We supply feed-axis drives to machine-tool builders, who bolt them to their own slides and run them from our existing amplifier.
We need an AC servo motor with a built-in holding brake and speed feedback.

1. Volume is 3,000 a year. Aim for a factory cost of €900, brake included.
2. It gives 27 Nm continuously and 2,000 rpm, in still air at 40 °C, bolted to a steel machine frame and without a fan. It gives 81 Nm in short peaks for acceleration.
3. The amplifier has a 300 V DC bus and gives 40 A continuously and 125 A at peak.
4. It turns evenly at creep feed, with no backlash.
5. With the power off it holds 14 Nm. The brake supply is 24 V, 1 A at most.
6. Feedback: a brushless speed signal of 3 V per 1,000 rpm, and three commutation signals 120 electrical degrees apart from a 12 V supply. A contact opens if the winding overheats.
7. Mounting has the pilot and bolt circle of IEC FF215: pilot 180 j6, 4 mm high, with four 14 mm holes on a 215 mm circle. Add four M10 threads on a 165 mm circle.
8. The shaft end is plain, 32 k6 x 60 mm, with an M10 centre thread. It carries 1,500 N radially at its middle and 400 N pushing inward.
9. The customers' power plug has an M32 x 1.5 coupling and eight contacts; its cable runs toward the shaft end. The feedback plug is MIL-C-26482 shell 14, with 12 contacts.
10. Protection is IP65 with both plugs on, since coolant splashes the motor.
11. It fits a 220 mm square centred on the shaft; only the power connection may stand out, to 170 mm above the axis. It reaches no more than 530 mm behind the mounting face, plugs off.
12. Mass is 55 kg at most, and a workshop hoist can lift it.

**Design reasoning**

**Direct drive, and what it costs in size**

27 Nm at 2,000 rpm is 27 × 209 = 5.65 kW. A 3:1 gearhead would let a 9 Nm motor do the work at 6,000 rpm. It would also add backlash, another set of bearings and a bought unit that takes a large share of €900. I drive the shaft directly.

The torque then comes from the air gap alone. A stator core with a 108 mm bore, 225 mm long, needs a shear stress of 27 / (2π × 0.054² × 0.225) = 6.5 kPa, or about 20 kPa at peak. That is modest enough for cheap magnets.

**Ferrite decides the rotor**

Rare-earth tiles could be 3 mm thick instead of 10, but they would still weigh about 1.5 kg, at many times the price per kilogram. The cost aim settles it: 36 ferrite tiles, six poles in six rings, 9.75 mm thick. The mass limit has room for the larger motor that follows.

Each 85 g tile pulls outward with 0.085 × 0.048 × 209² = 180 N at full speed. Adhesive holds it, with a 0.4 mm glass bandage over all the tiles. The rotor is then 106.4 mm across and leaves a 0.8 mm gap.

For even creep feed, each ring of tiles is turned 1.67° from the last, so that six rings cover one slot pitch of 10°. The flux in the rotor core is steady, so it can be plain DC01: 45 packets of ten stamped 0.5 mm sheets, each packet drawn as one 5 mm piece.

**A winding for this amplifier**

Thirty-six slots take one coil side each. A phase has 66 turns of six 1 mm wires. With a mean of 0.3 T in the gap, two phases in series give 4 × 66 × 0.225 × 0.054 × 0.3 = 0.96 Nm/A. Ferrite loses about 0.2 % per kelvin, so I expect 0.78 Nm/A hot. That means 28 A cold and 35 A hot at 27 Nm. At 2,000 rpm the winding generates about 200 V, which leaves the 300 V bus some headroom.

The stator flux alternates at 100 Hz, so this core is 0.5 mm electrical steel, stamped. The slots have PET liners and wedges, and the whole winding is impregnated.

**The housing is the radiator**

A die-cast housing 339 mm long would need 339 × tan 1° = 5.9 mm of draft a side, most of which would have to be bored away. An extrusion has fins along its full length and no draft, so the housing is 6063-T6, sawn and bored. The four corner channels leave 12.5 mm from the centre of each mounting hole to the walls, enough for an M12 head. They also take two M8 lifting eyes.

The core is shrunk in with 0.25 mm of interference on 170 mm. Aluminium outgrows steel by 170 × 11×10⁻⁶ × 125 = 0.23 mm at 145 °C, so the loosest H6/v6 pair, at 0.227 mm, lets go there, and a tighter fit must be worked out before release. A dog-point screw in twelve notched sheets backs it up: 81 Nm at 83 mm is 975 N, or 41 MPa of shear in its 5.5 mm dog. Heating the housing to 150 °C opens the bore by 0.5 mm, and the core drops in from the rear against a shoulder.

**Shaft and bearings**

The front bearing is a 6208, fixed, and the rear one a 6206, floating against a wave washer. Their centres are 362 mm apart, and the radial load acts 50 mm ahead of the front one. That bearing sees 1,500 × 412 / 362 = 1,710 N, about 1.8 kN with its share of the rotor. With a catalogue rating near 30 kN, the fatigue life is (30 / 1.8)³ = 4,600 million turns, or 38,000 h. In this heat the grease will give out sooner; how soon must be worked out.

An inward push passes through a circlip and shim to the inner ring, and from the outer ring to a steel retainer. The circlip has no lugs, because it must pass the 50 mm opening behind the seal.

The shaft is 504 mm long, more than our lathe takes. I make it in two pieces of C45 and press a 30 mm spigot 40 mm into the front piece. The joint lies inside the rotor core, behind the core's key, so the motor's torque hardly crosses it. It carries the 14 Nm of the brake and the load of the rear bearing.

**A brake that tolerates a growing motor**

A bought permanent-magnet brake sits inside the rear shield. A spring-applied brake behind the shield would lengthen the motor. When hot, the housing outgrows the shaft between front bearing and brake by about 330 × 11×10⁻⁶ × 90 = 0.3 mm. A shim sets the gap to 0.3 mm cold, so it is about 0.6 mm hot, inside the brake's range of 0.2 to 0.8 mm.

**Feedback under the rear cover**

The ring magnets of a small 18-slot tachometer and of the commutation sensors share one hub. Three Hall switches stand 40° apart, which is 120 electrical degrees with three pole pairs. The tachometer's stator and the Hall board sit in one carrier, whose slotted foot turns 10° each way for timing.

**Castings, seals and leads**

Flange, shield, cover, connector block and lid are A380 die castings. At 3,000 a year the dies pay, because ribs, pockets and leads for the drills come with the casting. Milled from plate, the flange alone would start as a 3.5 kg slab. Machining is left to seats, mounting and sealing faces, holes and threads.

O-rings seal the three spigots, and an FKM lip seal runs on a track that must be hardened, which the model doesn't ask for yet. The retainer's threads are blind, so no water enters along them. Three phase leads rise through a sleeved slot into the connector block, whose receptacle faces the shaft end. The earth lead ends at a lug on bare metal. The feedback wires lie in a flat coil, so the cover can come away before its plug is pulled.

**Building it up from the shaft**

1. The rotor is stacked, joined to its tail shaft, fitted with magnets, bandaged and balanced.
2. The flange, with its bearing and retainer, is pressed on by the inner ring. Shim, circlip and seal follow.
3. The housing with its stator is lowered over the rotor on guides, against the pull of the magnets.
4. Brake hub, rear shield, tachometer, board and cover follow, then the connector block.

Four cover screws give access to tachometer and board. The brake costs more work, since the shield and rear bearing must come off first.

**Check against the brief**

These required changes aren't in the model yet: it still has the brake that is too weak when hot, the slot liners and wedges of plain PET, the stator fit that can let go, the cut-out set too near the running heat, the board plugs rated too low and the uncompensated tachometer, and it lacks the hardened seal track and the instruction to keep the hot motor out of reach or fenced off.

- Volume: the processes suit 3,000 a year. Cost: not costed; ferrite, extrusion and die casting serve it, but the parts must be priced against €900.
- 27 Nm continuous, and 2,000 rpm: to be tested. I estimate 141 °C at the winding heads and 122 °C at the housing. The cut-out opens at 145 °C, so the margin is thin. Such contacts vary by about 5 K and could trip at full load, so the setting must be worked out again. The housing needs a hot-surface warning. At 122 °C a touch burns at once, so before release the mounting instructions must also tell machine builders to keep the motor out of reach, or to fence it off with the air around it left free.
- 81 Nm peak: to be tested. I expect it up to about 1,650 rpm, beyond which the bus runs short. The buyer must still say whether that is enough; if not, the winding must change.
- Amplifier: 35 A of 40 A continuous met by calculation; about 110 A of 125 A at peak is to be tested.
- No backlash: met in the rotor, with the core bonded to the shaft at 0.09 MPa under 81 Nm. A loose stator core could rock 0.1 mm on its dog, so it needs the tighter fit. Even creep feed: to be tested.
- Brake: met cold by its rating, 14 Nm with 0.8 A to release, but missed hot, as magnets weaken with heat, and a hanging axis could sink. Before release it must be replaced by one rated for 14 Nm at running heat, whose size and current, 1 A at most, are still to be worked out. The torque in a hot motor, with the wider gap, is to be tested. The brake parks the axis; it can't hold the motor's full torque.
- Feedback and overheat contact: provided, though the program gives the Hall switches only as positions; signal level and timing to be tested. The tachometer's ferrite also loses 0.2 % per kelvin, and the board's plugs are rated only to 85 °C: compensation and plugs rated for more heat are to be worked out.
- Mounting, shaft end and plugs: met, with a pilot of 180 × 4 mm, holes on 215 and 165 mm, a 32 × 60 mm shaft end, and eight and twelve contacts.
- Shaft loads: met. At the 32 mm shoulder, 45 Nm of bending gives 14 MPa and 81 Nm of torque 13 MPa, before notch effects. Tripled for the sharp corner, they combine to 80 MPa, against some 250 MPa that C45 bears in fatigue.
- IP65: to be tested.
- Room: met. The flange is 192 mm square. The lifting eyes reach 99 mm above the axis (limit 110), the power connection 150 mm above it (170), and the feedback receptacle 473 mm behind the face (530).
- Mass: met, 49.5 kg reckoned of 55 kg. Hoisting: met, with two eyes rated 140 kg each.
- Further weak spot: plain PET film is commonly rated for 130 °C, so the slot liners and wedges need an ageing test. The heads are reckoned at 141 °C, and worn-out film could let 300 V through to the housing, so before release both must change to class F material, which costs more.

design.py (build123d, millimetres) builds the pieces and their assembly, and ends with product, the parts list, where each made piece names the folder of its shop programs. Its other words: bodies: what moves as one, the first standing still; joins: how the copies of a body hold; joints: a tree, each at 0 in the pose drawn; stops: copies that meet at the end of a range; cables: drawn only; order: each copy with the way it comes from, and how far; show: about six seconds of the product at work; stands: false if it is held, hung or bolted down; mounted: what a wall, door or bench holds; part_of: the larger machine; in_place: wound, tied or threaded where it sits; yearly: how many are made in a year; spec: the ratings, loads, sizes and flows of such a product; drives: what moves each axis; tools: tool points with their payload. Part 1 of 2:

FILE: design.py
"""AC servo motor, frame 112, length C: 27 Nm at 2000 rpm, with holding brake and brushless tachometer.

Round pieces are built with Z along the shaft toward the rear, Y up. A station is a distance behind the mounting face.
"""

import math

from build123d import *


# ---- General
STOCK = 0.5  # left on cast faces for the cutter
DRAFT, CORE_DRAFT = 1, 3
PLAY = 0.03  # a side, off each spigot
TIGHT = 0.02  # a side, on each pressed seat
SHRINK = 0.05  # a side, under the balance rings
STATOR_SHRINK = 0.125  # a side, ISO 286 H6/v6: the aluminium housing still grips the core when hot
KEY_PLAY, KEY_GRIP = 0.05, 0.04  # DIN 6885: D10 in the hub, P9 in the shaft
SHEET_CORNER = 1.5
K5 = 0.005  # a side, on bearing journals and the shaft end
GLUE = 0.05
PITCH = {3: 0.5, 4: 0.7, 5: 0.8, 8: 1.25, 10: 1.5}
TAP_DRILL = {3: 2.5, 4: 3.3, 5: 4.2, 8: 6.8, 10: 8.5}
CLEAR = {3: 3.4, 4: 4.5, 5: 5.5, 8: 9}
SOCKET_HEAD = {3: (5.5, 2.5), 4: (7, 3), 5: (8.5, 4), 8: (13, 6)}  # ISO 4762: head, key
WASHER_M4 = (4.3, 9, 0.8)  # ISO 7089
SEAL_WASHER, LOCK_WASHER_T = (3.2, 7, 0.5), 0.5  # nylon M3; DIN 137 M4, pressed flat
SHIM_T = 0.5  # as drawn; each shim is chosen at assembly, from 0.1 to 1
GASKET_T, GASKET_SET = 1, 0.85  # free, and as squeezed


def polar(r, angle):
    return r * math.cos(math.radians(angle)), r * math.sin(math.radians(angle))


def ring_of(r, count, start=0):
    return [polar(r, start + 360 * k / count) for k in range(count)]


def quadrants(x, y):
    return [(x, y), (-x, y), (-x, -y), (x, -y)]


def broken(points):
    """A half section of (r, z) points; a third number chamfers that corner."""
    out = []
    for before, here, after in zip(points[-1:] + points, points, points[1:] + points[:1]):
        if len(here) == 2:
            out.append(here)
            continue
        for other in (before, after):
            share = here[2] / math.dist(here[:2], other[:2])
            out.append(tuple(h + (o - h) * share for h, o in zip(here[:2], other[:2])))
    return out


def lean(depth, angle=DRAFT):
    return depth * math.tan(math.radians(angle))


# ---- Front flange: IEC 60072 FF215, pilot 180 j6 x 4
FLANGE_W, FLANGE_T, FLANGE_CUT = 192, 17, 20.5
AXIS_HEIGHT = FLANGE_W / 2
PILOT_R, PILOT_H, PILOT_IN_R = 90, 4, 84
MOUNT_D, MOUNT_HOLES = 14, ring_of(215 / 2, 4, 45)
RING_R, RING_IN_R, MOAT_Z = 65, 61, 11  # the inner ring, and the floor between it and the pilot
DISC_R, DISC_Z, HUB_R, HUB_Z = 55, 5, 29.5, 1
PAD_Z, PAD_SPOT_D, PAD_THREAD, PAD_HOLES = -2, 12, 12, ring_of(165 / 2, 4, 45)  # M10
RIB_W, EJECTOR_R, EJECTOR_D = 4, 74.5, 8
TIE_X, TIE_Y = 57, 77.5  # the M8 screws that hold the end shields
FRONT_TIES = quadrants(TIE_X, TIE_Y) + quadrants(TIE_Y, TIE_X)
REAR_TIES = quadrants(TIE_X, TIE_Y)
POCKET_R, POCKET_EDGE, POCKET_Z = 9, 89, 10
RIM_CORE = (90.7, 126, 3.6)  # a groove along each side: from the axis, length, width
RIM_POCKET = [(92.7, -26, 1.5), (92.7, 26, 1.5), (79.5, 35, 1.5), (86.8, 12), (86.8, -12), (79.5, -35, 1.5)]
CORNER_CORES = ring_of(93.5, 4, 45) + quadrants(71.5, 88.5) + quadrants(88.5, 71.5)
SEAL = (40, 52, 7)  # DIN 3760
FRONT_BEARING, FRONT_BEARING_Z = (40, 80, 18), 11  # 6208, the fixed bearing
BOSS_R, BOSS_Z = 45, 31
RETAINER_HOLES, RETAINER_THREAD = ring_of(50, 4), 10  # M5, blind, so that no water comes in along them
BOSS_CORE = (4.2, 9)  # the bosses of these threads are cored from the front
SPIGOT_L, SPIGOT_CORD, SPIGOT_GROOVE, GROOVE_Z = 8, 2, (1.5, 3), 2.5  # O-ring groove: depth, width

# ---- Housing
HOUSING_W, HOUSING_END = 190, 356
HOUSING_L = HOUSING_END - FLANGE_T
FIN_GROOVES, FIN_DEPTH, FIN_TIP = [(36, 41), (45.5, 51.5), (54.5, 60.5)], 8, 1
CHANNEL, CHANNEL_R = 63.5, 12
RAW_BORE_R, FRONT_BORE_R, STATOR_R = 83, 84, 85
TIE_THREAD = 20
EYE_X, EYE_SEAT, EYE_SPOT_D, EYE_THREAD = 82, CHANNEL - 0.2, 21, 14.5  # DIN 580 M8
EYES = [(-EYE_X, 81, 0), (EYE_X, 235, 58)]
BLOCK_Z = 326  # station of the connector block's middle
LEAD_SLOT, LEAD_SLOT_R, LEAD_SLOT_Y, EARTH_AT = (19, 21), 6, 6, (2, -10.5)  # from the block's middle
SLEEVE_T, SLEEVE_L = 0.5, 12  # it lines that slot
PLATE, PLATE_AT, RIVET_GAP, RIVET_D, RIVET_L = (76, 38, 0.5), (72, 3), 71, 2, 5  # at: station, height over the axis
RIVET_HOLE_D = RIVET_D + 0.2
SIDE_LABEL, SIDE_LABEL_Z, RIM_LABEL, RIM_LABEL_Z, LABEL_T = (32, 46), 270, (14, 35), 9, 0.2

# ---- Connector block: x across, y to the rear, z up from its gasket
BASE_W, BASE_T, BLOCK_W, BLOCK_H, BLOCK_FRONT, BLOCK_REAR = 42, 6, 40, 52, -23, 20
BLOCK_SCREWS = [(x, y) for y in (-12, 15.5) for x in (-16, 16)]
RELIEF_X, RELIEF_Y, RELIEF_TOP, REAR_RELIEF_Y = 12.5, (-16.5, -8), 33, 10
ROOM, ROOM_WIDE, ACCESS_D = (10.5, -17, 17), (17, -5.5, 7), 6  # half width, from y, to y
GASKET_W = BASE_W - 1  # it lies wholly on the milled base, clear of the cast edge and its flash
GASKET_WINDOW = (2 * ROOM[0] - 1, ROOM[2] - ROOM[1] - 0.5, 2)
LID_T, LID_LIP, LID_SCREW_Z, LID_LUG = 2, 2, 48, (9, 6, 8)
POWER_Z, POWER_D, POWER_L, POWER_FLANGE_T, POWER_BORE_D, POWER_BORE_L = 34, 32, 20, 3, 20, 8  # the plug screws onto M32 x 1.5
POWER_SCREWS = quadrants(29.4 / 2, 29.4 / 2)  # as for MIL-C-5015, shell 20
POWER_PINS, POWER_CUP = [(0, 0)] + ring_of(7.5, 7, 180), 13  # the insert shrouds the crimp barrels to their ends

# ---- Rear shield, from the housing's rear face
SHIELD_R, SHIELD_T, LUG_R, LUG_T = 94, 7, 7.5, 9
DRUM_R, DRUM_Z, SHIELD_END, COVER_BORE_R = 60, 34, 40, 57
BRAKE_SEAT_Z, BRAKE_FLANGE_R, BRAKE_FLANGE_T, BRAKE_SCREWS = 16, 54, 4, ring_of(49.5, 4, 45)
REAR_BEARING, REAR_BEARING_Z, WAVE_H = (30, 62, 16), 18, 2  # 6206, the floating bearing
TACHO_PILOT_R, TACHO_SCREW_R, TACHO_SCREW_AT = 30, 45, 90
TACHO_SCREWS = ring_of(TACHO_SCREW_R, 3, TACHO_SCREW_AT)
COVER_SCREW_R, M4_THREAD = 68, 10
COVER_SCREWS = ring_of(COVER_SCREW_R, 4)
COVER_CORD, COVER_GROOVE, COVER_GROOVE_Z = 1.5, (1.15, 2.15), 1.5

# ---- Rear cover, from its mouth
COVER_Z, COVER_L, COVER_R, COVER_WALL = HOUSING_END + DRUM_Z, 70, 60.5, 3
COVER_LUG_R, COVER_LUG_T, COVER_SEAT_L, COVER_PAD_T = 5.5, 5, 7, 7.5
SIGNAL_BORE_D, SIGNAL_SCREWS, SIGNAL_FLANGE = 20, quadrants(23 / 2, 23 / 2), (28.6, 1.6)  # MIL-C-26482, shell 14
SIGNAL_D, SIGNAL_L, SIGNAL_THREAD = 22.2, 11, 4.5  # its screws end in blind holes
SIGNAL_PINS, SIGNAL_CUP = ring_of(6.5, 9, 270) + ring_of(2.2, 3, 90), 8

# ---- Stator
STACK_Z, STACK_L, BORE_R, SLOTS = 70, 225, 54, 36
STACK_END = STACK_Z + STACK_L
STATOR_SHEET_T = 0.5  # insulated by baking varnish
SLOT_TOP, SLOT_FLOOR, TOOTH_W, SLOT_MOUTH, SLOT_CORNER = 56, 73, 4.4, 3, 1.5
LINER_T, LINER_CUFF, WEDGE = 0.3, 3, (5, 0.8)
COIL_TOP = SLOT_TOP + WEDGE[1] + 2 * GLUE
HEAD_R, TIER_H, TIER_GAP, COIL_SPAN = (73.5, 81.5), 10, 0.5, 50
PHASES = {"U": (75, 0), "V": (115, 1), "W": (95, 2)}  # angle of the first slot, and the plane of the rear head
HEAD_END = STACK_END + LINER_CUFF + 3 * (TIER_H + TIER_GAP)
THERMAL, THERMAL_AT = (16, 7, 4), 128
LOCK_SCREW, LOCK_NOTCH = (12, 5.5, 4), (5.6, 5.5, 1.5)  # ISO 4028 M8: length, dog, its length; width, depth, corner
NOTCHED = range(6, 18)  # the dog clocks the core by the notch in these sheets
LOCK_Z = STACK_Z + (NOTCHED.start + NOTCHED.stop) / 2 * STATOR_SHEET_T

# ---- Rotor
SHAFT_R, SHAFT_L, CENTRE_THREAD, CENTRE_SINK_D = 16, 60, 22, 14.5  # IEC 60072 end 32 k6, DIN 332 D M10
CORE_SEAT_R, CORE_R, MAGNET_R, BANDAGE_T = 25, 43, 52.8, 0.4
ROTOR_SHEET_T = 5
POLES, MAGNET_RINGS, MAGNET_ARC = 6, 6, 57  # the rings are staggered over one slot pitch
RING_T, RING_EDGE, BALANCE_R, FRONT_RING_SEAT_R, REAR_RING_SEAT_R, COLLAR_R = 8, 0.6, 49.5, 25.5, 24, 27
TAIL_Z, TAIL_SPIGOT_R, TAIL_SPIGOT_L = 285, 15, 40  # the lathe takes no 500 mm shaft, so the tail is pressed in
CORE_KEY, CORE_KEY_Z = (14, 9, 160, 5.5), 158  # DIN 6885 A: width, height, length, depth in the shaft
FRONT_CLIP, BRAKE_CLIP = (37.5, 1.75, 1.85), (33, 1.5, 1.6)  # DIN 471: groove, thickness, groove's width
FRONT_CLIP_WALL = 4  # it has no lugs, and so passes the seal's shoulder when spread

# ---- Brake, 14 Nm; the shim behind its magnet sets the gap, which grows by 0.3 when the motor is hot
BRAKE_R, BRAKE_BORE_R, BRAKE_FACE_Z, BRAKE_GAP, ARMATURE_T = 45, 25, 350, 0.3, 5
BRAKE_SEAT_R, BRAKE_HUB_R, BRAKE_HUB_Z, BRAKE_HUB_L = 17.5, 23, 335, 25
BRAKE_KEY, BRAKE_RIVETS = (10, 8, 22, 5), ring_of(34, 3, 30)
BRAKE_SHIM_R, BRAKE_CLIP_Z = (40, BRAKE_FLANGE_R - 0.2), BRAKE_HUB_Z + BRAKE_HUB_L + SHIM_T
BRAKE_GROOVE = (BRAKE_CLIP_Z + BRAKE_CLIP[1] - BRAKE_CLIP[2] - TAIL_Z, BRAKE_CLIP_Z + BRAKE_CLIP[1] - TAIL_Z)  # on the tail shaft

# ---- Tachometer and commutation sensors
CARRIER_Z = HOUSING_END + SHIELD_END
CARRIER_R, CARRIER_L, FOOT_R, FOOT_T, TIMING = 39, 37, 49.5, 4, 10  # the foot turns 10 degrees each way
TACHO_Z, TACHO_L, TACHO_R, TACHO_BORE_R, TACHO_SLOTS = 408, 12, 32, 18, 18
TACHO_SHEET_T = 0.5  # insulated by baking varnish
TACHO_SLOT_TOP, TACHO_SLOT_FLOOR, TACHO_TOOTH_W, TACHO_MOUTH, TACHO_HEAD = 20, 27, 3, 1.6, 6
TACHO_SEAT_R, TACHO_HUB_Z, TACHO_HUB_L, TACHO_KEY = 8, 402, 25.5, (5, 5, 18, 3)
TAIL_KEYS = [(BRAKE_KEY, BRAKE_SEAT_R, BRAKE_HUB_Z + BRAKE_HUB_L / 2), (TACHO_KEY, TACHO_SEAT_R, TACHO_HUB_Z + 12)]
TACHO_MAGNET, HALL_RING, HUB_COLLAR = (13.5, 17.5, 14), (12, 20, 4), (16.5, 19)  # radii and length; radius and place
HALL_RING_SEAT = TACHO_HUB_L - 1.5  # on the hub
NUT_D, NUT_T, NUT_L, TAIL_END = 12, 10.8, 14.4, 444
BOARD_Z, BOARD_R, BOARD_HOLE_R, BOARD_T, BOARD_SCREWS = CARRIER_Z + CARRIER_L, 40, 12, 1.6, ring_of(35.5, 3, 90)
HALL_R, HALL_ANGLES = 16.5, (50, 90, 130)  # 120 electrical degrees apart
SIGNAL_SOCKET, TACHO_SOCKET, SOCKET_H, PLUG_H, WAY = (9, 0, -25), (4, 22, 17), 6, 8, 2  # JST PH: ways, x, y
LEAD_HOLE, LEAD_HOLE_D = (26, 0), 6  # in the board, for the tachometer's leads

# ---- Turned faces, as (r, z)
SEAL_FLOOR = HUB_Z + SEAL[2]
FLANGE_FACE = broken([(RING_IN_R - 3, -PILOT_H), (PILOT_R, -PILOT_H, 0.6), (PILOT_R, 0), (124, 0)])
FLANGE_SEAL_SEAT = broken([(HUB_R + 2, HUB_Z), (SEAL[1] / 2, HUB_Z, 0.6), (SEAL[1] / 2, SEAL_FLOOR), (SEAL[1] / 2 - 1, SEAL_FLOOR),
                           (SEAL[1] / 2 - 1, FRONT_BEARING_Z - 1)])
FLANGE_SPIGOT = broken([(77, FLANGE_T + SPIGOT_L), (FRONT_BORE_R - PLAY, FLANGE_T + SPIGOT_L, 1), (FRONT_BORE_R - PLAY, FLANGE_T), (124, FLANGE_T)])
FLANGE_BEARING_SEAT = broken([(57, BOSS_Z), (FRONT_BEARING[1] / 2, BOSS_Z, 0.8), (FRONT_BEARING[1] / 2, FRONT_BEARING_Z), (35, FRONT_BEARING_Z)])
SHOULDER_Z = STACK_Z - FLANGE_T
HOUSING_BORE = [(FRONT_BORE_R + 0.7, 0), (FRONT_BORE_R, 1.5), (FRONT_BORE_R, SHOULDER_Z), (STATOR_R, SHOULDER_Z),
                (STATOR_R, HOUSING_L - 1.5), (STATOR_R + 0.7, HOUSING_L)]
SHIELD_SPIGOT = broken([(78, -SPIGOT_L), (STATOR_R - PLAY, -SPIGOT_L, 1), (STATOR_R - PLAY, 0), (106, 0)])
WAVE_FLOOR = REAR_BEARING_Z + REAR_BEARING[2] + WAVE_H
SHIELD_SEATS = broken([(BRAKE_FLANGE_R + 1, BRAKE_SEAT_Z - 3), (BRAKE_FLANGE_R + PLAY, BRAKE_SEAT_Z - 3, 0.5), (BRAKE_FLANGE_R + PLAY, BRAKE_SEAT_Z),
                       (REAR_BEARING[1] / 2 + 0.01, BRAKE_SEAT_Z, 0.8), (REAR_BEARING[1] / 2 + 0.01, WAVE_FLOOR), (24, WAVE_FLOOR)])
SHIELD_REAR = broken([(24, SHIELD_END + 3), (TACHO_PILOT_R - PLAY, SHIELD_END + 3, 0.5), (TACHO_PILOT_R - PLAY, SHIELD_END),
                      (COVER_BORE_R - PLAY, SHIELD_END, 0.6), (COVER_BORE_R - PLAY, DRUM_Z), (75, DRUM_Z)])
COVER_SEAT = broken([(75, 0), (COVER_BORE_R, 0, 0.6), (COVER_BORE_R, COVER_SEAT_L), (COVER_BORE_R - 1.5, COVER_SEAT_L + 1.5)])
FRONT_CLIP_Z, JOURNAL_END = FRONT_BEARING_Z - SHIM_T - FRONT_CLIP[1], FRONT_BEARING_Z + FRONT_BEARING[2]
JOURNAL_Z = FRONT_CLIP_Z + FRONT_CLIP[2]
TRACK_R, JOURNAL_R = SEAL[0] / 2 - 0.05, FRONT_BEARING[0] / 2 + K5
SHAFT_FRONT = broken([(0, -SHAFT_L), (SHAFT_R + K5, -SHAFT_L, 1), (SHAFT_R + K5, 0), (TRACK_R, 0, 1), (TRACK_R, FRONT_CLIP_Z + 0.3),
                      (JOURNAL_R, JOURNAL_Z - 0.3), (JOURNAL_R, JOURNAL_END), (24, JOURNAL_END, 0.5), (24, STACK_Z - RING_T - 8),
                      (COLLAR_R, STACK_Z - RING_T - 5)])
SHAFT_REAR = broken([(COLLAR_R, STACK_Z - RING_T - 5), (COLLAR_R, STACK_Z - RING_T, 0.3), (FRONT_RING_SEAT_R + SHRINK, STACK_Z - RING_T),
                     (FRONT_RING_SEAT_R + SHRINK, STACK_Z - 2), (CORE_SEAT_R - GLUE, STACK_Z - 0.5), (CORE_SEAT_R - GLUE, TAIL_Z, 0.8), (0, TAIL_Z)])
SHAFT_SOCKET = broken([(TAIL_SPIGOT_R + 2, TAIL_Z), (TAIL_SPIGOT_R, TAIL_Z, 1), (TAIL_SPIGOT_R, TAIL_Z - TAIL_SPIGOT_L - 2), (0, TAIL_Z - TAIL_SPIGOT_L - 2)])
TAIL_FRONT = broken([(0, -TAIL_SPIGOT_L), (TAIL_SPIGOT_R + TIGHT, -TAIL_SPIGOT_L, 1), (TAIL_SPIGOT_R + TIGHT, 0), (CORE_SEAT_R - GLUE, 0, 0.5),
                     (CORE_SEAT_R - GLUE, 5)])
REAR_JOURNAL_Z, REAR_JOURNAL_R = HOUSING_END + REAR_BEARING_Z, REAR_BEARING[0] / 2 + K5
TAIL_STEPS = [(CORE_SEAT_R - GLUE, STACK_END - 0.5, 0.3), (REAR_RING_SEAT_R + SHRINK, STACK_END + RING_T + 1, 1), (22, BRAKE_HUB_Z, 0.5),
              (BRAKE_SEAT_R - 0.01, REAR_JOURNAL_Z, 0.5), (REAR_JOURNAL_R, REAR_JOURNAL_Z + REAR_BEARING[2] + 1, 0.8), (12, TACHO_HUB_Z, 0.5),
              (TACHO_SEAT_R - 0.01, TACHO_HUB_Z + TACHO_HUB_L - 3, 0.5), (NUT_D / 2, TAIL_END, 0.8)]  # radius, last station, chamfer
TAIL_REAR = broken([TAIL_FRONT[-1]] + [point for (r, z, c), (after, *_) in zip(TAIL_STEPS, TAIL_STEPS[1:] + [(0,)])
                                       for point in ((r, z - TAIL_Z, c), (after, z - TAIL_Z))])
NUT_RELIEF = (NUT_D / 2 - 0.8, TAIL_STEPS[-2][1] - TAIL_Z, 2)  # radius, from, width
RETAINER_R, RETAINER_BORE_R, RETAINER_T, RETAINER_NOSE = 56, 35, 4, BOSS_Z + 0.18 - JOURNAL_END  # the nose bears first
RETAINER_OUT = broken([(RETAINER_BORE_R, 0), (FRONT_BEARING[1] / 2 - 0.05, 0, 0.5), (FRONT_BEARING[1] / 2 - 0.05, RETAINER_NOSE),
                       (RETAINER_R, RETAINER_NOSE, 0.4), (RETAINER_R, RETAINER_NOSE + RETAINER_T)])
CARRIER_OUT = broken([(TACHO_R, CARRIER_L), (CARRIER_R, CARRIER_L, 0.4), (CARRIER_R, FOOT_T), (FOOT_R, FOOT_T, 0.4), (FOOT_R, 0)])
CARRIER_IN = broken([(TACHO_R + 2, CARRIER_L), (TACHO_R + PLAY, CARRIER_L, 0.5), (TACHO_R + PLAY, TACHO_Z - CARRIER_Z),
                     (TACHO_PILOT_R, TACHO_Z - CARRIER_Z), (TACHO_PILOT_R, 0, 0.5), (TACHO_PILOT_R + 2, 0)])
CARRIER_RELIEF = (TACHO_R + 0.4, TACHO_Z - CARRIER_Z, 1.1)  # radius, from, width
HUB_FRONT = broken([(TACHO_SEAT_R, 0), (TACHO_MAGNET[0] - GLUE, 0, 0.5), (TACHO_MAGNET[0] - GLUE, HUB_COLLAR[1]), (*HUB_COLLAR, 0.3),
                    (HUB_COLLAR[0], HUB_COLLAR[1] + 2)])
HUB_REAR = broken([HUB_FRONT[-1], (HUB_COLLAR[0], HALL_RING_SEAT, 0.3), (HALL_RING[0] - GLUE, HALL_RING_SEAT),
                   (HALL_RING[0] - GLUE, TACHO_HUB_L, 0.5), (TACHO_SEAT_R, TACHO_HUB_L)])

# ---- Sketches and cutters that several pieces use
UP = (Align.CENTER, Align.CENTER, Align.MIN)
DOWN = (Align.CENTER, Align.CENTER, Align.MAX)


def nearest(things, *point):
    return min(things, key=lambda thing: (thing.center() - Vector(*point)).length)


def outline(points, plane=Plane.XZ):
    """A closed outline on a plane; a third number rounds that corner."""
    with BuildSketch(plane) as sketch:
        Polygon(*dict.fromkeys(point[:2] for point in points), align=None)
        for x, y, radius in [point for point in points if len(point) == 3]:
            fillet(nearest(sketch.vertices(), x, y), radius)
    return sketch.sketch


def band(r0, r1, z0, z1, edge=0):
    """The section of a plain ring, its four edges broken."""
    corners = [(r0, z0), (r1, z0), (r1, z1), (r0, z1)]
    return outline(broken([(*corner, edge) for corner in corners]) if edge else corners)


def drilled(d, depth):
    """A blind hole from z = 0 down, with the drill's point."""
    with BuildPart() as hole:
        revolve(outline([(0, 0), (d / 2, 0), (d / 2, -depth), (0, -depth - lean(d / 2, 20))]), Axis.Z)
    return hole.part


def drill_depth(d, thread):
    return thread + 2 * PITCH[d]


def tapped(d, thread):
    """A blind metric thread from z = 0 down."""
    with BuildPart() as hole:
        add(drilled(TAP_DRILL[d], drill_depth(d, thread)))
        Cylinder(d / 2, thread, align=DOWN)
    return hole.part


def core_pin(d, depth, draft=CORE_DRAFT):
    """A cast hole from z = 0 down."""
    with BuildPart() as pin:
        Cone(d / 2 - lean(depth, draft), d / 2, depth, align=DOWN)
    return pin.part


def facing_front(points, z):
    """Places for holes that enter a face which looks toward the shaft end."""
    return [Location((x, y, z), (180, 0, 0)) for x, y in points]


def facing_rear(points, z):
    return [Location((x, y, z)) for x, y in points]


def keyseat(key, shaft_r, z):
    """The place of a parallel key on top of a shaft, with its origin on the keyseat's floor."""
    return Plane((0, shaft_r - key[3], z), x_dir=(0, 0, 1), z_dir=(0, 1, 0))


def keyway_top(key, shaft_r):
    return shaft_r - key[3] + key[1] + 0.3


# ---- The outside
def corner_pocket():
    """The mouth of the pocket round one flange screw, just before the pilot's face."""
    grow = lean(PILOT_H + 1, CORE_DRAFT)
    r, edge, inner = POCKET_R + grow, POCKET_EDGE + grow, PILOT_R + 1 - grow
    with BuildSketch(Plane.XY.offset(-PILOT_H - 1)) as mouth:
        Polygon((0, edge), (0, TIE_Y - r), (TIE_X, TIE_Y - r), (TIE_X, TIE_Y), (TIE_X + r, TIE_Y), (TIE_X + r, edge), align=None)
        Circle(inner, mode=Mode.SUBTRACT)
        with Locations((TIE_X, TIE_Y)):
            Circle(r)
        fillet(mouth.vertices().sort_by(Axis.X)[0], 2.8)
        fillet(nearest(mouth.vertices(), TIE_X + r, edge), 2)
        fillet(nearest(mouth.vertices(), TIE_X - r, TIE_Y), 3)
    return mouth.sketch


def flange_casting():
    half, front, parting = FLANGE_W / 2, -PILOT_H - STOCK, FLANGE_T + STOCK
    seal_r, seat_r, spigot_end = SEAL[1] / 2, FRONT_BEARING[1] / 2, FLANGE_T + SPIGOT_L + STOCK
    floor, moat_floor = DISC_Z + 4, MOAT_Z + 5
    with BuildPart() as pocket:
        extrude(corner_pocket(), POCKET_Z + PILOT_H + 1, taper=CORE_DRAFT)
    with BuildPart() as flange:
        with BuildSketch(Plane.XY.offset(parting).rotated((180, 0, 0))) as plate:
            Rectangle(FLANGE_W, FLANGE_W)
            chamfer(plate.vertices(), FLANGE_CUT)
            fillet(plate.vertices(), 12)
        extrude(amount=FLANGE_T + 2 * STOCK, taper=DRAFT)
        Cylinder(PILOT_R - 3, 2 * half, mode=Mode.SUBTRACT)
        revolve(outline([
            (seal_r - 0.3, HUB_Z - STOCK), (seal_r - 0.7, SEAL_FLOOR - STOCK), (seal_r - 1.5, SEAL_FLOOR - STOCK), (seal_r - 1.6, SEAL_FLOOR + 1),
            (35.7, SEAL_FLOOR + 1), (36, FRONT_BEARING_Z + STOCK), (seat_r - 0.9, FRONT_BEARING_Z + STOCK), (seat_r - 0.25, BOSS_Z + STOCK),
            (BOSS_R, BOSS_Z + STOCK), (BOSS_R + 0.6, floor, 1.5), (DISC_R + 1.5, floor, 1.5), (RING_IN_R, floor - 3, 1), (RING_IN_R + 0.6, moat_floor, 1.5),
            (77.5, moat_floor, 1.5), (78.2, spigot_end), (FRONT_BORE_R + 0.3, spigot_end), (FRONT_BORE_R + 0.6, parting),
            (PILOT_R - 2, parting), (PILOT_R - 2, -STOCK), (PILOT_R + 0.5, -STOCK), (PILOT_R + 0.3, front), (PILOT_IN_R, front),
            (PILOT_IN_R - 0.8, MOAT_Z, 2), (RING_R + 0.8, MOAT_Z, 2), (RING_R, front), (RING_IN_R + 0.3, front), (DISC_R, DISC_Z, 2),
            (HUB_R + 0.8, DISC_Z, 2.5), (HUB_R, HUB_Z - STOCK)]), Axis.Z)
        in_moat = Plane.XY.offset(MOAT_Z + 1).rotated((180, 0, 0))
        with BuildSketch(in_moat):  # pads for the M10 threads
            with PolarLocations(0, 4, 45):
                Polygon((RING_R - 2, -1.8), (PILOT_IN_R + 1.5, -14.5), (PILOT_IN_R + 3.5, -8), (PILOT_IN_R + 3.5, 8), (PILOT_IN_R + 1.5, 14.5),
                        (RING_R - 2, 1.8), align=None)
        extrude(amount=MOAT_Z + 1 - PAD_Z, taper=CORE_DRAFT)
        with BuildSketch(in_moat):  # ribs
            with PolarLocations(EJECTOR_R, 4):
                Rectangle(PILOT_IN_R - RING_R + 4, RIB_W + 1.2)
        extrude(amount=MOAT_Z + 1, taper=CORE_DRAFT)
        with BuildSketch(in_moat):  # ejector bosses
            with PolarLocations(EJECTOR_R, 4):
                Circle(EJECTOR_D / 2 + 0.6)
        extrude(amount=MOAT_Z + 2, taper=CORE_DRAFT)
        with BuildSketch(Plane.XY.offset(floor - 1)):  # bosses for the retainer's screws
            with PolarLocations(math.hypot(*RETAINER_HOLES[0]) - 1.2, 4):
                SlotOverall(13, 10.4)
        extrude(amount=BOSS_Z + STOCK - floor + 1, taper=1.5)
        with BuildSketch(Plane.XY.offset(floor - 3)):  # inner ribs
            with PolarLocations((BOSS_R + RING_R) / 2 - 1.5, 8, 22.5):
                Rectangle(RING_R - BOSS_R + 1, RIB_W)
        extrude(amount=moat_floor - floor + 2, taper=CORE_DRAFT)
        with BuildSketch(Plane.XY.offset(moat_floor - 2)):
            with PolarLocations(62, 8, 22.5):
                Rectangle(37, RIB_W - 0.6)
        extrude(amount=8, taper=CORE_DRAFT)
        with PolarLocations(0, 4):
            add([pocket.part, pocket.part.mirror(Plane.YZ)], mode=Mode.SUBTRACT)
        behind = Plane.XY.offset(parting).rotated((180, 0, 0))
        with BuildSketch(behind):  # the rim is cored from the rear
            with PolarLocations(RIM_CORE[0], 4):
                SlotOverall(RIM_CORE[1], RIM_CORE[2], rotation=90)
        extrude(amount=RIM_CORE[2], taper=5, mode=Mode.SUBTRACT)
        with BuildSketch(behind):
            with PolarLocations(0, 4):
                add(outline(RIM_POCKET, Plane.XY))
        extrude(amount=FLANGE_T - 5, taper=CORE_DRAFT, mode=Mode.SUBTRACT)
        with Locations(*facing_rear(CORNER_CORES, parting), *facing_rear(ring_of(RING_R + 5, 4, 45), moat_floor)):
            add(core_pin(6, 12), mode=Mode.SUBTRACT)
        for d, depth, places in ((MOUNT_D - 0.5, parting + STOCK, facing_front(MOUNT_HOLES, -STOCK)),  # cored leads for the drills
                                 (TAP_DRILL[10] - 0.3, PAD_THREAD + 5.5, facing_front(PAD_HOLES, front)),
                                 (TAP_DRILL[5] - 0.4, RETAINER_THREAD, facing_rear(RETAINER_HOLES, BOSS_Z + STOCK)),
                                 (*BOSS_CORE, facing_front(RETAINER_HOLES, DISC_Z))):
            with Locations(*places):
                add(core_pin(d, depth), mode=Mode.SUBTRACT)
    return flange.part


def make_front_flange():
    groove = FLANGE_T + GROOVE_Z
    with BuildPart() as flange:
        add(flange_casting())
        revolve(outline([*FLANGE_FACE, *FLANGE_SPIGOT[::-1], (FLANGE_SPIGOT[0][0], BOSS_Z), *FLANGE_BEARING_SEAT, *FLANGE_SEAL_SEAT[::-1]]),
                Axis.Z, mode=Mode.INTERSECT)
        revolve(band(FRONT_BORE_R - SPIGOT_GROOVE[0], FRONT_BORE_R + 1, groove, groove + SPIGOT_GROOVE[1]), Axis.Z, mode=Mode.SUBTRACT)
        with Locations(*MOUNT_HOLES):
            Hole(MOUNT_D / 2)
        with Locations(*FRONT_TIES):
            Hole(CLEAR[8] / 2)
        with Locations(*facing_front(PAD_HOLES, PAD_Z)):
            Cylinder(PAD_SPOT_D / 2, PILOT_H, align=UP, mode=Mode.SUBTRACT)
            add(tapped(10, PAD_THREAD), mode=Mode.SUBTRACT)
        with Locations(*facing_rear(RETAINER_HOLES, BOSS_Z)):
            add(tapped(5, RETAINER_THREAD), mode=Mode.SUBTRACT)
    return flange.part


def housing_section():
    half = HOUSING_W / 2
    with BuildSketch() as section:
        Rectangle(HOUSING_W, HOUSING_W)
        with Locations(*quadrants(half, half)):
            RectangleRounded(2 * (half - CHANNEL), 2 * (half - CHANNEL), CHANNEL_R, mode=Mode.SUBTRACT)
        for near, far in FIN_GROOVES:
            with PolarLocations(half, 4):
                with Locations((0, (near + far) / 2), (0, -(near + far) / 2)):
                    RectangleRounded(2 * FIN_DEPTH, far - near, 2, mode=Mode.SUBTRACT)
        fillet([v for v in section.vertices() if max(abs(v.X), abs(v.Y)) > half - 0.01], FIN_TIP)
        Circle(RAW_BORE_R, mode=Mode.SUBTRACT)
    return section.sketch


def on_top(x, station, height=HOUSING_W / 2):
    """A place on the housing whose z points up, x to the right and y to the rear."""
    return Location(Plane((x, height, station - FLANGE_T), x_dir=(-1, 0, 0), z_dir=(0, 1, 0)))


def on_side(station, height):
    """A place on the housing's right-hand panel, whose z points out and x to the rear."""
    return Location(Plane((-HOUSING_W / 2, height, station - FLANGE_T), x_dir=(0, 0, 1), z_dir=(-1, 0, 0)))


RIVETS = [on_side(PLATE_AT[0] + side * RIVET_GAP / 2, PLATE_AT[1]) for side in (-1, 1)]
LOCK = Location(Plane((0, -STATOR_R, LOCK_Z - FLANGE_T), x_dir=(1, 0, 0), z_dir=(0, -1, 0)))  # at the bore, z outward
BLOCK_THREAD = 7


def make_housing():
    with BuildPart() as housing:
        extrude(housing_section(), HOUSING_L)
        revolve(outline([(0, 0), *HOUSING_BORE, (0, HOUSING_L)]), Axis.Z, mode=Mode.SUBTRACT)
        with Locations(*facing_front(FRONT_TIES, 0), *facing_rear(REAR_TIES, HOUSING_L)):
            add(tapped(8, TIE_THREAD), mode=Mode.SUBTRACT)
        with Locations(*[on_top(x, z, EYE_SEAT) for x, z, _ in EYES]):
            Cylinder(EYE_SPOT_D / 2, CHANNEL_R, align=UP, mode=Mode.SUBTRACT)
            add(tapped(8, EYE_THREAD), mode=Mode.SUBTRACT)
        with Locations(*[on_top(x, BLOCK_Z + y) for x, y in BLOCK_SCREWS]):
            add(tapped(3, BLOCK_THREAD), mode=Mode.SUBTRACT)
        with BuildSketch(on_top(0, BLOCK_Z)):
            with Locations((0, LEAD_SLOT_Y)):
                RectangleRounded(*LEAD_SLOT, LEAD_SLOT_R)
            with Locations(EARTH_AT):
                Circle(4 / 2)
        extrude(amount=-20, mode=Mode.SUBTRACT)
        with Locations(LOCK):
            Cylinder(8 / 2, HOUSING_W - 2 * STATOR_R + 1, mode=Mode.SUBTRACT)
        with Locations(*RIVETS):
            add(drilled(RIVET_D, RIVET_L + 1), mode=Mode.SUBTRACT)
    return housing.part


def shield_casting():
    seat_r, end, floor = REAR_BEARING[1] / 2, SHIELD_END + STOCK, BRAKE_SEAT_Z + 4.5
    with BuildPart() as shield:
        revolve(outline([
            (25, end + 3), (25.4, WAVE_FLOOR - STOCK), (seat_r - 0.9, WAVE_FLOOR - STOCK), (seat_r - 0.25, BRAKE_SEAT_Z - STOCK),
            (BRAKE_FLANGE_R - 0.6, BRAKE_SEAT_Z - STOCK), (BRAKE_FLANGE_R - 0.4, BRAKE_SEAT_Z - 3), (BRAKE_FLANGE_R + 1.2, BRAKE_SEAT_Z - 3),
            (BRAKE_FLANGE_R + 2, SHIELD_T - 4.5, 2), (78.6, SHIELD_T - 4.5, 1.5), (79.3, -SPIGOT_L - STOCK), (STATOR_R + 0.3, -SPIGOT_L - STOCK),
            (STATOR_R + 0.6, -STOCK), (SHIELD_R, -STOCK), (SHIELD_R - 0.3, SHIELD_T, 1), (DRUM_R + 0.9, SHIELD_T, 2), (DRUM_R + 0.3, DRUM_Z + STOCK),
            (COVER_BORE_R + 0.6, DRUM_Z + STOCK), (COVER_BORE_R + 0.3, end), (53.7, end), (52.9, floor, 1.5), (37, floor, 1.5), (36.2, end),
            (TACHO_PILOT_R + 0.5, end), (TACHO_PILOT_R + 0.3, end + 3)]), Axis.Z)
        with BuildSketch(Plane.XY.offset(-STOCK)):  # lugs
            for x, y in REAR_TIES:
                with Locations(Location((x, y), math.degrees(math.atan2(y, x))) * Pos(-1.5, 0)):
                    SlotOverall(2 * LUG_R + 3, 2 * LUG_R)
        extrude(amount=LUG_T + STOCK, taper=2)
        with BuildSketch(Plane.XY.offset(SHIELD_T - 1)):  # bosses for the cover's screws
            with PolarLocations(COVER_SCREW_R, 4):
                Circle(4.7)
            with PolarLocations((DRUM_R + COVER_SCREW_R) / 2 - 1, 4):
                Rectangle(COVER_SCREW_R - DRUM_R + 2, RIB_W + 0.5)
        extrude(amount=DRUM_Z + STOCK - SHIELD_T + 1, taper=1.5)
        with BuildSketch(Plane.XY.offset(floor - 1)):  # bosses for the tachometer
            with PolarLocations(TACHO_SCREW_R, 3, TACHO_SCREW_AT):
                Circle(4.7)
        extrude(amount=end - floor + 1, taper=2)
        with BuildSketch(Plane.XY.offset(floor - 1)):  # bosses for the brake
            with Locations(*BRAKE_SCREWS):
                Circle(4.7)
        extrude(amount=11.5, taper=2)
        with BuildPart(mode=Mode.PRIVATE) as rib:
            extrude(outline([(DRUM_R - 2, SHIELD_T - 1), (STATOR_R, SHIELD_T - 1), (STATOR_R, SHIELD_T + 1), (DRUM_R - 2, DRUM_Z - 6)]), RIB_W, both=True)
            with BuildSketch(Plane.XY.offset(SHIELD_T - 1)):
                with Locations((DRUM_R + 10, 0)):
                    Rectangle(29, RIB_W + 0.5)
            extrude(amount=DRUM_Z - SHIELD_T, taper=2, mode=Mode.INTERSECT)
        with PolarLocations(0, 8, 22.5):
            add(rib.part)
        for d, depth, places in ((CLEAR[8] - 0.5, LUG_T + STOCK, facing_rear(REAR_TIES, LUG_T)),  # cored leads for the drills
                                 (TAP_DRILL[4] - 0.2, 8, facing_front(BRAKE_SCREWS, BRAKE_SEAT_Z - STOCK))):
            with Locations(*places):
                add(core_pin(d, depth, 2), mode=Mode.SUBTRACT)
    return shield.part


def make_rear_shield():
    with BuildPart() as shield:
        add(shield_casting())
        revolve(outline([*SHIELD_SPIGOT, (SHIELD_SPIGOT[-1][0], DRUM_Z), *SHIELD_REAR[::-1], *SHIELD_SEATS[::-1], (SHIELD_SEATS[0][0], -SPIGOT_L)]),
                Axis.Z, mode=Mode.INTERSECT)
        revolve(band(STATOR_R - SPIGOT_GROOVE[0], STATOR_R + 1, -GROOVE_Z - SPIGOT_GROOVE[1], -GROOVE_Z), Axis.Z, mode=Mode.SUBTRACT)
        groove = DRUM_Z + COVER_GROOVE_Z
        revolve(band(COVER_BORE_R - COVER_GROOVE[0], COVER_BORE_R + 1, groove, groove + COVER_GROOVE[1]), Axis.Z, mode=Mode.SUBTRACT)
        with Locations(*REAR_TIES):
            Hole(CLEAR[8] / 2)
        with Locations(*facing_front(BRAKE_SCREWS, BRAKE_SEAT_Z), *facing_rear(TACHO_SCREWS, SHIELD_END), *facing_rear(COVER_SCREWS, DRUM_Z)):
            add(tapped(4, M4_THREAD), mode=Mode.SUBTRACT)
    return shield.part


def cover_casting():
    inner, ceiling, pad = COVER_BORE_R - STOCK, COVER_L - COVER_WALL, COVER_L - COVER_PAD_T
    with BuildPart() as cover:
        revolve(outline([
            (SIGNAL_BORE_D / 2 + 0.6, pad), (21, pad, 1), (23, ceiling, 1.5), (inner - lean(COVER_L, 1.2), ceiling, 1.5), (inner + 0.1, -STOCK),
            (COVER_R, -STOCK), (COVER_R - lean(COVER_L), COVER_L, 3), (SIGNAL_BORE_D / 2 + 0.2, COVER_L)]), Axis.Z)
        with BuildSketch(Plane.XY.offset(-STOCK)):  # lugs
            with PolarLocations(0, 4):
                add(outline([(COVER_R - 2.5, -COVER_LUG_R), (COVER_SCREW_R + COVER_LUG_R, -COVER_LUG_R, COVER_LUG_R - 0.5),
                             (COVER_SCREW_R + COVER_LUG_R, COVER_LUG_R, COVER_LUG_R - 0.5), (COVER_R - 2.5, COVER_LUG_R)], Plane.XY))
        extrude(amount=COVER_LUG_T + STOCK, taper=CORE_DRAFT)
    return cover.part


def make_rear_cover():
    with BuildPart() as cover:
        add(cover_casting())
        revolve(outline([*COVER_SEAT, (0, COVER_SEAT[-1][1]), (0, -1), (COVER_SEAT[0][0], -1)]), Axis.Z, mode=Mode.SUBTRACT)
        with Locations(*COVER_SCREWS):
            Hole(CLEAR[4] / 2)
        with Locations(*facing_rear(SIGNAL_SCREWS, COVER_L)):
            add(tapped(3, SIGNAL_THREAD), mode=Mode.SUBTRACT)
    return cover.part


def block_casting():
    stock = STOCK + lean(BASE_W / 2) / 2  # at the parting, in the middle
    half, neck = BASE_W / 2, POWER_Z - BLOCK_W / 2
    with BuildPart() as block:
        extrude(outline([(-half, -stock), (half, -stock), (half, BASE_T + 1), (BLOCK_REAR, BASE_T + 2), (BLOCK_REAR, BLOCK_H + stock),
                         (BLOCK_FRONT - stock, BLOCK_H + stock), (BLOCK_FRONT - stock, neck), (-half, neck)], Plane.YZ), half, taper=DRAFT)
        with Locations((BLOCK_W / 2, 0, BASE_T + STOCK)):
            Box(2, 2 * BASE_W, BLOCK_H, align=(Align.MIN, Align.CENTER, Align.MIN), mode=Mode.SUBTRACT)
        flank, out = Plane.YZ.offset(half + 1), half + 1 - RELIEF_X
        front_relief = [(-2 * half, BASE_T), (RELIEF_Y[1], BASE_T, 1), (RELIEF_Y[1], RELIEF_TOP, 1), (RELIEF_Y[0], RELIEF_TOP - 4, 1),
                        (RELIEF_Y[0], neck + 0.5, 1), (-2 * half, neck + 0.5)]
        rear_relief = [(REAR_RELIEF_Y, BASE_T, 1), (2 * half, BASE_T), (2 * half, 2 * BLOCK_H), (REAR_RELIEF_Y, 2 * BLOCK_H)]
        for relief in (front_relief, rear_relief):
            extrude(-outline(relief, flank).face(), out, taper=CORE_DRAFT, mode=Mode.SUBTRACT)
        mirror(about=Plane.YZ)
        add(block_cores(), mode=Mode.SUBTRACT)
    return block.part


def block_cores():
    """The cross-shaped room for the leads, and leads for the two access holes."""
    with BuildPart() as cores:
        with BuildSketch(Plane.XY.offset(BLOCK_H + 1)) as room:
            for half, front, rear in (ROOM, ROOM_WIDE):
                with Locations((0, (front + rear) / 2)):
                    Rectangle(2 * half, rear - front)
            fillet(room.vertices(), 2)
        extrude(-room.sketch.face(), BLOCK_H + 3, taper=DRAFT)
        with Locations(*facing_rear(BLOCK_SCREWS[:2], BLOCK_H + 1)):
            add(core_pin(ACCESS_D - 0.3, BLOCK_H - RELIEF_TOP, 1.5))
    return cores.part


POWER_FACE = Plane((0, BLOCK_FRONT, POWER_Z), x_dir=(1, 0, 0), z_dir=(0, -1, 0))
BLOCK_BACK = Plane((0, BLOCK_REAR, LID_SCREW_Z), x_dir=(-1, 0, 0), z_dir=(0, 1, 0))
POWER_THREAD = 7.5


def make_connector_block():
    with BuildPart() as block:
        add(block_casting())
        with Locations((0, BLOCK_FRONT, 0)):  # the three sealing faces
            Box(2 * BASE_W, 2 * BASE_W, BLOCK_H, align=(Align.CENTER, Align.MIN, Align.MIN), mode=Mode.INTERSECT)
        with Locations(*[(x, y, BASE_T) for x, y in BLOCK_SCREWS]):
            Hole(CLEAR[3] / 2)
            Cylinder(ACCESS_D / 2, BLOCK_H, align=UP, mode=Mode.SUBTRACT)
        with Locations(POWER_FACE):
            Cylinder(POWER_BORE_D / 2, POWER_BORE_L, align=DOWN, mode=Mode.SUBTRACT)
            with Locations(*POWER_SCREWS):
                add(tapped(3, POWER_THREAD), mode=Mode.SUBTRACT)
        with Locations(BLOCK_BACK):
            Cylinder(CLEAR[3] / 2, 5, align=DOWN, mode=Mode.SUBTRACT)
    return block.part


LID_LUG_Y = ROOM[2] - 0.1  # its rear face, at the lid


def lid_casting():
    half = BLOCK_W / 2
    with BuildPart() as lid:
        right = [(half, BLOCK_FRONT, 1), (half, REAR_RELIEF_Y, 2), (RELIEF_X, REAR_RELIEF_Y + 0.4, 1), (RELIEF_X, BLOCK_REAR, 2)]
        extrude(outline(right + [(-x, y, r) for x, y, r in right[::-1]], Plane.XY), LID_T, taper=CORE_DRAFT)
        fillet(lid.faces().sort_by(Axis.Z)[-1].edges(), 0.8)
        with BuildSketch(Plane.XY.rotated((180, 0, 0))):  # the lip that finds the room
            with Locations((0, -(ROOM[1] + ROOM[2]) / 2)):
                RectangleRounded(2 * ROOM[0] - 0.5, ROOM[2] - ROOM[1] - 0.5, 2)
        extrude(amount=LID_LIP, taper=5)
        with BuildSketch(Plane.XY.rotated((180, 0, 0))):  # the lug for its screw
            with Locations((0, LID_LUG[1] / 2 - LID_LUG_Y)):
                RectangleRounded(*LID_LUG[:2], 1)
        extrude(amount=LID_LUG[2], taper=DRAFT)
    return lid.part


def make_connector_lid():
    with BuildPart() as lid:
        add(lid_casting())
        with Locations(Pos(0, 0, -BLOCK_H) * Location(BLOCK_BACK)):
            Cylinder(3 / 2, BLOCK_REAR - LID_LUG_Y + LID_LUG[1] + 1, align=DOWN, mode=Mode.SUBTRACT)
    return lid.part


def make_block_gasket():
    with BuildPart() as gasket:
        with BuildSketch():
            RectangleRounded(GASKET_W, GASKET_W, SHEET_CORNER)
            RectangleRounded(*GASKET_WINDOW, mode=Mode.SUBTRACT)
            with Locations(*BLOCK_SCREWS):
                Circle(CLEAR[3] / 2, mode=Mode.SUBTRACT)
        extrude(amount=GASKET_T)
    return gasket.part


def make_rating_plate():
    with BuildPart() as plate:
        with BuildSketch():
            RectangleRounded(*PLATE[:2], SHEET_CORNER)
            with GridLocations(RIVET_GAP, 0, 2, 1):
                Circle(RIVET_HOLE_D / 2, mode=Mode.SUBTRACT)
        extrude(amount=PLATE[2])
    return plate.part


def make_label(size):
    with BuildPart() as label:
        with BuildSketch():
            RectangleRounded(*size, SHEET_CORNER)
        extrude(amount=LABEL_T)
    return label.part


def make_shaft():
    with BuildPart() as shaft:
        revolve(outline(SHAFT_FRONT + SHAFT_REAR[1:-1] + SHAFT_SOCKET[1:]), Axis.Z)
        revolve(band(FRONT_CLIP[0] / 2, COLLAR_R, FRONT_CLIP_Z, JOURNAL_Z), Axis.Z, mode=Mode.SUBTRACT)
        with Locations(*facing_front([(0, 0)], -SHAFT_L)):
            add(tapped(10, CENTRE_THREAD), mode=Mode.SUBTRACT)
            Cone(0, CENTRE_SINK_D / 2, CENTRE_SINK_D / 2 / lean(1, 30), align=DOWN, mode=Mode.SUBTRACT)
        with BuildSketch(keyseat(CORE_KEY, CORE_SEAT_R, CORE_KEY_Z)):
            SlotOverall(CORE_KEY[2], CORE_KEY[0] - KEY_GRIP)
        extrude(amount=CORE_KEY[1], mode=Mode.SUBTRACT)
    return shaft.part


# ---- Bought pieces on the outside
def make_screw(d, length):
    """ISO 4762."""
    head, key = SOCKET_HEAD[d]
    with BuildPart() as screw:
        revolve(outline(broken([(0, -length), (d / 2, -length, min(0.12 * d, 0.6)), (d / 2, 0), (head / 2, 0), (head / 2, d, 0.06 * head), (0, d)])), Axis.Z)
        with BuildSketch(Plane.XY.offset(d)):
            RegularPolygon(key / 2, 6, major_radius=False)
        extrude(amount=-0.55 * d, mode=Mode.SUBTRACT)
    return screw.part


def make_button_screw(length):
    """ISO 7380 M3."""
    with BuildPart() as screw:
        revolve(outline([(0, -length), (1.15, -length), (1.5, 0.35 - length), (1.5, 0), (2.85, 0), (2.85, 0.7, 0.4), (1.3, 1.65), (0, 1.65)]), Axis.Z)
        with BuildSketch(Plane.XY.offset(1.65)):
            RegularPolygon(1, 6, major_radius=False)
        extrude(amount=-1.1, mode=Mode.SUBTRACT)
    return screw.part


def make_lock_screw():
    """ISO 4028 M8, from the shoulder of its dog"""
    length, dog, dog_l = LOCK_SCREW
    with BuildPart() as screw:
        revolve(outline(broken([(0, -dog_l), (dog / 2, -dog_l, 0.3), (dog / 2, 0), (4, 0, 0.6), (4, length - dog_l, 0.6), (0, length - dog_l)])), Axis.Z)
        with BuildSketch(Plane.XY.offset(length - dog_l)):
            RegularPolygon(2, 6, major_radius=False)
        extrude(amount=-4, mode=Mode.SUBTRACT)
    return screw.part


def make_eye_bolt():
    """DIN 580 M8."""
    with BuildPart() as eye:
        with Locations(Location((0, 0, 18), (0, 90, 0))):
            Torus(14, 4)
        Box(40, 40, 2, align=UP, mode=Mode.SUBTRACT)
        revolve(outline([(0, -13), (3.4, -13), (4, -12.4), (4, 0), (10, 0), (10, 5, 1.5), (5, 7.3), (0, 7.3)]), Axis.Z)
    return eye.part


def make_drive_rivet():
    """ISO 8746."""
    with BuildPart() as rivet:
        revolve(outline([(0, -RIVET_L), (RIVET_D / 2 - 0.3, -RIVET_L), (RIVET_D / 2, 0.6 - RIVET_L), (RIVET_D / 2, 0), (1.8, 0), (1.8, 1.3, 1.2), (0, 1.3)]), Axis.Z)
    return rivet.part


def make_receptacle_flange(width, thickness, bore, screws):
    """A receptacle's square flange, or the flat gasket that is sold with it."""
    with BuildPart() as flange:
        with BuildSketch():
            RectangleRounded(width, width, 3)
            Circle(bore / 2, mode=Mode.SUBTRACT)
            with Locations(*screws):
                Circle(CLEAR[3] / 2, mode=Mode.SUBTRACT)
        extrude(amount=thickness)
    return flange.part


def make_receptacle_shell(d, length, tail_d, tail_l):
    """The barrel that the cable's plug screws onto, from the front of its flange, with its polarising key."""
    with BuildPart() as shell:
        revolve(outline(broken([(tail_d / 2 - 0.6, -tail_l), (tail_d / 2, -tail_l, 0.3), (tail_d / 2, 0), (d / 2 - 1, 0), (d / 2 - 1, 2), (d / 2, 2),
                                (d / 2, length, 0.5), (d / 2 - 1.3, length), (d / 2 - 1.3, 4), (tail_d / 2 - 0.6, 4)])), Axis.Z)
        with Locations((0, 1.6 - d / 2, 4)):
            Box(2, 1.6, length - 5, align=UP)
    return shell.part


def make_receptacle_insert(d, tail_d, tail_l, pins, pin_d):
    with BuildPart() as insert:
        revolve(outline([(0, -tail_l), (tail_d / 2 - 0.6, -tail_l), (tail_d / 2 - 0.6, 4), (d / 2 - 2.6, 4), (d / 2 - 2.6, 6), (0, 6)]), Axis.Z)
        with Locations(*pins):
            Hole(pin_d / 2)
    return insert.part


def make_contact(pin_d, length, cup):
    """A round-nosed pin, and a crimp barrel at its rear."""
    with BuildPart() as pin:
        revolve(outline([(0, -cup), (pin_d / 2, -cup), (pin_d / 2, length, 0.45 * pin_d), (0, length)]), Axis.Z)
    return pin.part


def make_o_ring(bore, cord):
    with BuildPart() as ring:
        Torus((bore + cord) / 2, cord / 2)
    return ring.part


def make_shaft_seal():
    bore, outside, width = SEAL
    with BuildPart() as seal:
        revolve(outline([(bore / 2 + 1.2, 0), (outside / 2, 0, 0.5), (outside / 2, width, 0.5), (outside / 2 - 1.4, width), (outside / 2 - 1.4, 1.6),
                         (bore / 2 + 2.2, 1.6), (bore / 2 + 2.2, width - 1), (bore / 2 + 0.8, width - 1), (bore / 2 - 0.3, width - 2.2),
                         (bore / 2 + 0.9, 2.4), (bore / 2 - 0.1, 0.6)]), Axis.Z)
    return seal.part

# ---- Stator
def slot_half(r, tooth, count):
    """Half the width of a slot between parallel teeth."""
    return lean(r, 180 / count) - tooth / 2 / math.cos(math.pi / count)


def slot_points(top, floor, tooth, count, inset=0):
    """One slot, lying along X."""
    near, far = (slot_half(r, tooth + 2 * inset, count) for r in (top, floor - inset))
    return [(top, -near), (floor - inset, -far, SLOT_CORNER - inset), (floor - inset, far, SLOT_CORNER - inset), (top, near)]


def open_slot_points(bore, mouth, top, floor, tooth, count):
    """The slot with its mouth, which runs out into the bore."""
    return [(bore - 1, -mouth / 2), (top - 0.7, -mouth / 2), *slot_points(top, floor, tooth, count), (top - 0.7, mouth / 2), (bore - 1, mouth / 2)]


STATOR_SLOT = open_slot_points(BORE_R, SLOT_MOUTH, SLOT_TOP, SLOT_FLOOR, TOOTH_W, SLOTS)
TACHO_SLOT = open_slot_points(TACHO_BORE_R, TACHO_MOUTH, TACHO_SLOT_TOP, TACHO_SLOT_FLOOR, TACHO_TOOTH_W, TACHO_SLOTS)
SLOT_ANGLES = [360 * (k + 0.5) / SLOTS for k in range(SLOTS)]


def slotted_sheet(outside, bore, slot, count, thickness):
    with BuildPart() as sheet:
        with BuildSketch():
            Circle(outside)
            Circle(bore, mode=Mode.SUBTRACT)
            one = outline(slot, Plane.XY)
            with PolarLocations(0, count, 180 / count):
                add(one, mode=Mode.SUBTRACT)
        extrude(amount=thickness)
    return sheet.part


def make_stator_sheet():
    return slotted_sheet(STATOR_R + STATOR_SHRINK, BORE_R, STATOR_SLOT, SLOTS, STATOR_SHEET_T)


def make_notched_sheet():
    width, depth, corner = LOCK_NOTCH
    with BuildPart() as sheet:
        add(make_stator_sheet())
        with BuildSketch():
            with Locations((0, -STATOR_R)):
                RectangleRounded(width, 2 * depth, corner)
        extrude(amount=STATOR_SHEET_T, mode=Mode.SUBTRACT)
    return sheet.part


def make_slot_liner():
    with BuildPart() as liner:
        with BuildSketch(Plane.XY.offset(-LINER_CUFF)):
            add(outline(slot_points(COIL_TOP, SLOT_FLOOR, TOOTH_W, SLOTS, GLUE), Plane.XY))
            add(outline(slot_points(COIL_TOP - 1, SLOT_FLOOR, TOOTH_W, SLOTS, GLUE + LINER_T), Plane.XY), mode=Mode.SUBTRACT)
        extrude(amount=STACK_L + 2 * LINER_CUFF)
    return liner.part


def make_slot_wedge():
    with BuildPart() as wedge:
        Box(STACK_L + 2 * LINER_CUFF, *WEDGE, align=UP)
    return wedge.part


def tier(plane):
    """From the core's end to the far side of a winding head."""
    return LINER_CUFF + (plane + 1) * (TIER_H + TIER_GAP)


def make_winding(phase):
    """Six coils in series, every second one reversed, each 11 turns of 6 x 1.0 mm wire over five slots; the heads are taped and formed over the yoke."""
    rear_plane = PHASES[phase][1]
    front, rear = -tier(2 - rear_plane), STACK_L + tier(rear_plane)
    side = slot_points(COIL_TOP, SLOT_FLOOR, TOOTH_W, SLOTS, 2 * GLUE + LINER_T)
    with BuildPart() as head:
        revolve(outline([(r, z, 2.5) for r, z in ((HEAD_R[0], 0), (HEAD_R[1], 0), (HEAD_R[1], TIER_H), (HEAD_R[0], TIER_H))]), Axis.Z, COIL_SPAN)
        knuckle = outline([(COIL_TOP + 0.5, 0.3), (HEAD_R[1] + 0.3, 0.3, 3), (HEAD_R[1] + 0.3, TIER_H - 0.3, 3), (COIL_TOP + 0.5, TIER_H - 0.3, 5)])
        for angle in (0, COIL_SPAN):
            extrude(knuckle.rotate(Axis.Z, angle), 3.6, both=True)
    with BuildPart() as coil:
        with BuildSketch(Plane.XY.offset(front + TIER_H / 2)):
            with Locations(Rot(0, 0, 0), Rot(0, 0, COIL_SPAN)):
                add(outline(side, Plane.XY))
        extrude(amount=rear - front - TIER_H)
        with Locations((0, 0, front), (0, 0, rear - TIER_H)):
            add(head.part)
    with BuildPart() as winding:
        with BuildSketch(Plane.XZ.rotated((0, 0, COIL_SPAN / 2))):  # the links from coil to coil
            with Locations((sum(HEAD_R) / 2, rear - TIER_H / 2)):
                Circle(1.8)
        revolve(axis=Axis.Z, revolution_arc=360 - 360 / POLES)
        with PolarLocations(0, POLES):
            add(coil.part)
    return winding.part


def make_thermal_contact():
    with BuildPart() as contact:
        Box(THERMAL[1], THERMAL[0], THERMAL[2], align=UP)
        fillet(contact.edges().filter_by(Axis.Y), 1)
    return contact.part


def make_lead_sleeve():
    with BuildPart() as sleeve:
        with BuildSketch():
            with Locations((0, LEAD_SLOT_Y)):
                for inset, mode in ((GLUE, Mode.ADD), (GLUE + SLEEVE_T, Mode.SUBTRACT)):
                    RectangleRounded(*[side - 2 * inset for side in LEAD_SLOT], LEAD_SLOT_R - inset, mode=mode)
        extrude(amount=-SLEEVE_L)
    return sleeve.part


def make_earth_lug():
    with BuildPart() as lug:
        with BuildSketch():
            Circle(4)
            Rectangle(5, 7, align=(Align.CENTER, Align.MIN))
            Circle(WASHER_M4[0] / 2, mode=Mode.SUBTRACT)
        extrude(amount=WASHER_M4[2])
        with Locations(Location((0, 5, 2.8), (-90, 0, 0))):
            Cylinder(2.7, 5, align=UP)
    return lug.part


# ---- Rotor
def make_tail_shaft():
    with BuildPart() as tail:
        revolve(outline(TAIL_FRONT[:-1] + TAIL_REAR[1:]), Axis.Z)
        revolve(band(BRAKE_CLIP[0] / 2, CORE_SEAT_R, *BRAKE_GROOVE), Axis.Z, mode=Mode.SUBTRACT)
        revolve(band(NUT_RELIEF[0], CORE_SEAT_R, NUT_RELIEF[1], NUT_RELIEF[1] + NUT_RELIEF[2]), Axis.Z, mode=Mode.SUBTRACT)
        for key, r, z in TAIL_KEYS:
            with BuildSketch(keyseat(key, r, z - TAIL_Z)):
                SlotOverall(key[2], key[0] - KEY_GRIP)
            extrude(amount=key[1], mode=Mode.SUBTRACT)
    return tail.part


def keyway(key, shaft_r):
    """The keyway in a hub, toward +Y."""
    with BuildSketch() as way:
        Rectangle(key[0] + KEY_PLAY, keyway_top(key, shaft_r), align=(Align.CENTER, Align.MIN))
    return way.sketch


def make_rotor_sheet():
    with BuildPart() as sheet:
        with BuildSketch():
            Circle(CORE_R)
            Circle(CORE_SEAT_R, mode=Mode.SUBTRACT)
            add(keyway(CORE_KEY, CORE_SEAT_R), mode=Mode.SUBTRACT)
        extrude(amount=ROTOR_SHEET_T)
    return sheet.part


def make_ring(r0, r1, length, edge=0):
    with BuildPart() as ring:
        revolve(band(r0, r1, 0, length, edge), Axis.Z)
    return ring.part


def make_balance_ring(seat_r):
    return make_ring(seat_r, BALANCE_R, RING_T, RING_EDGE)
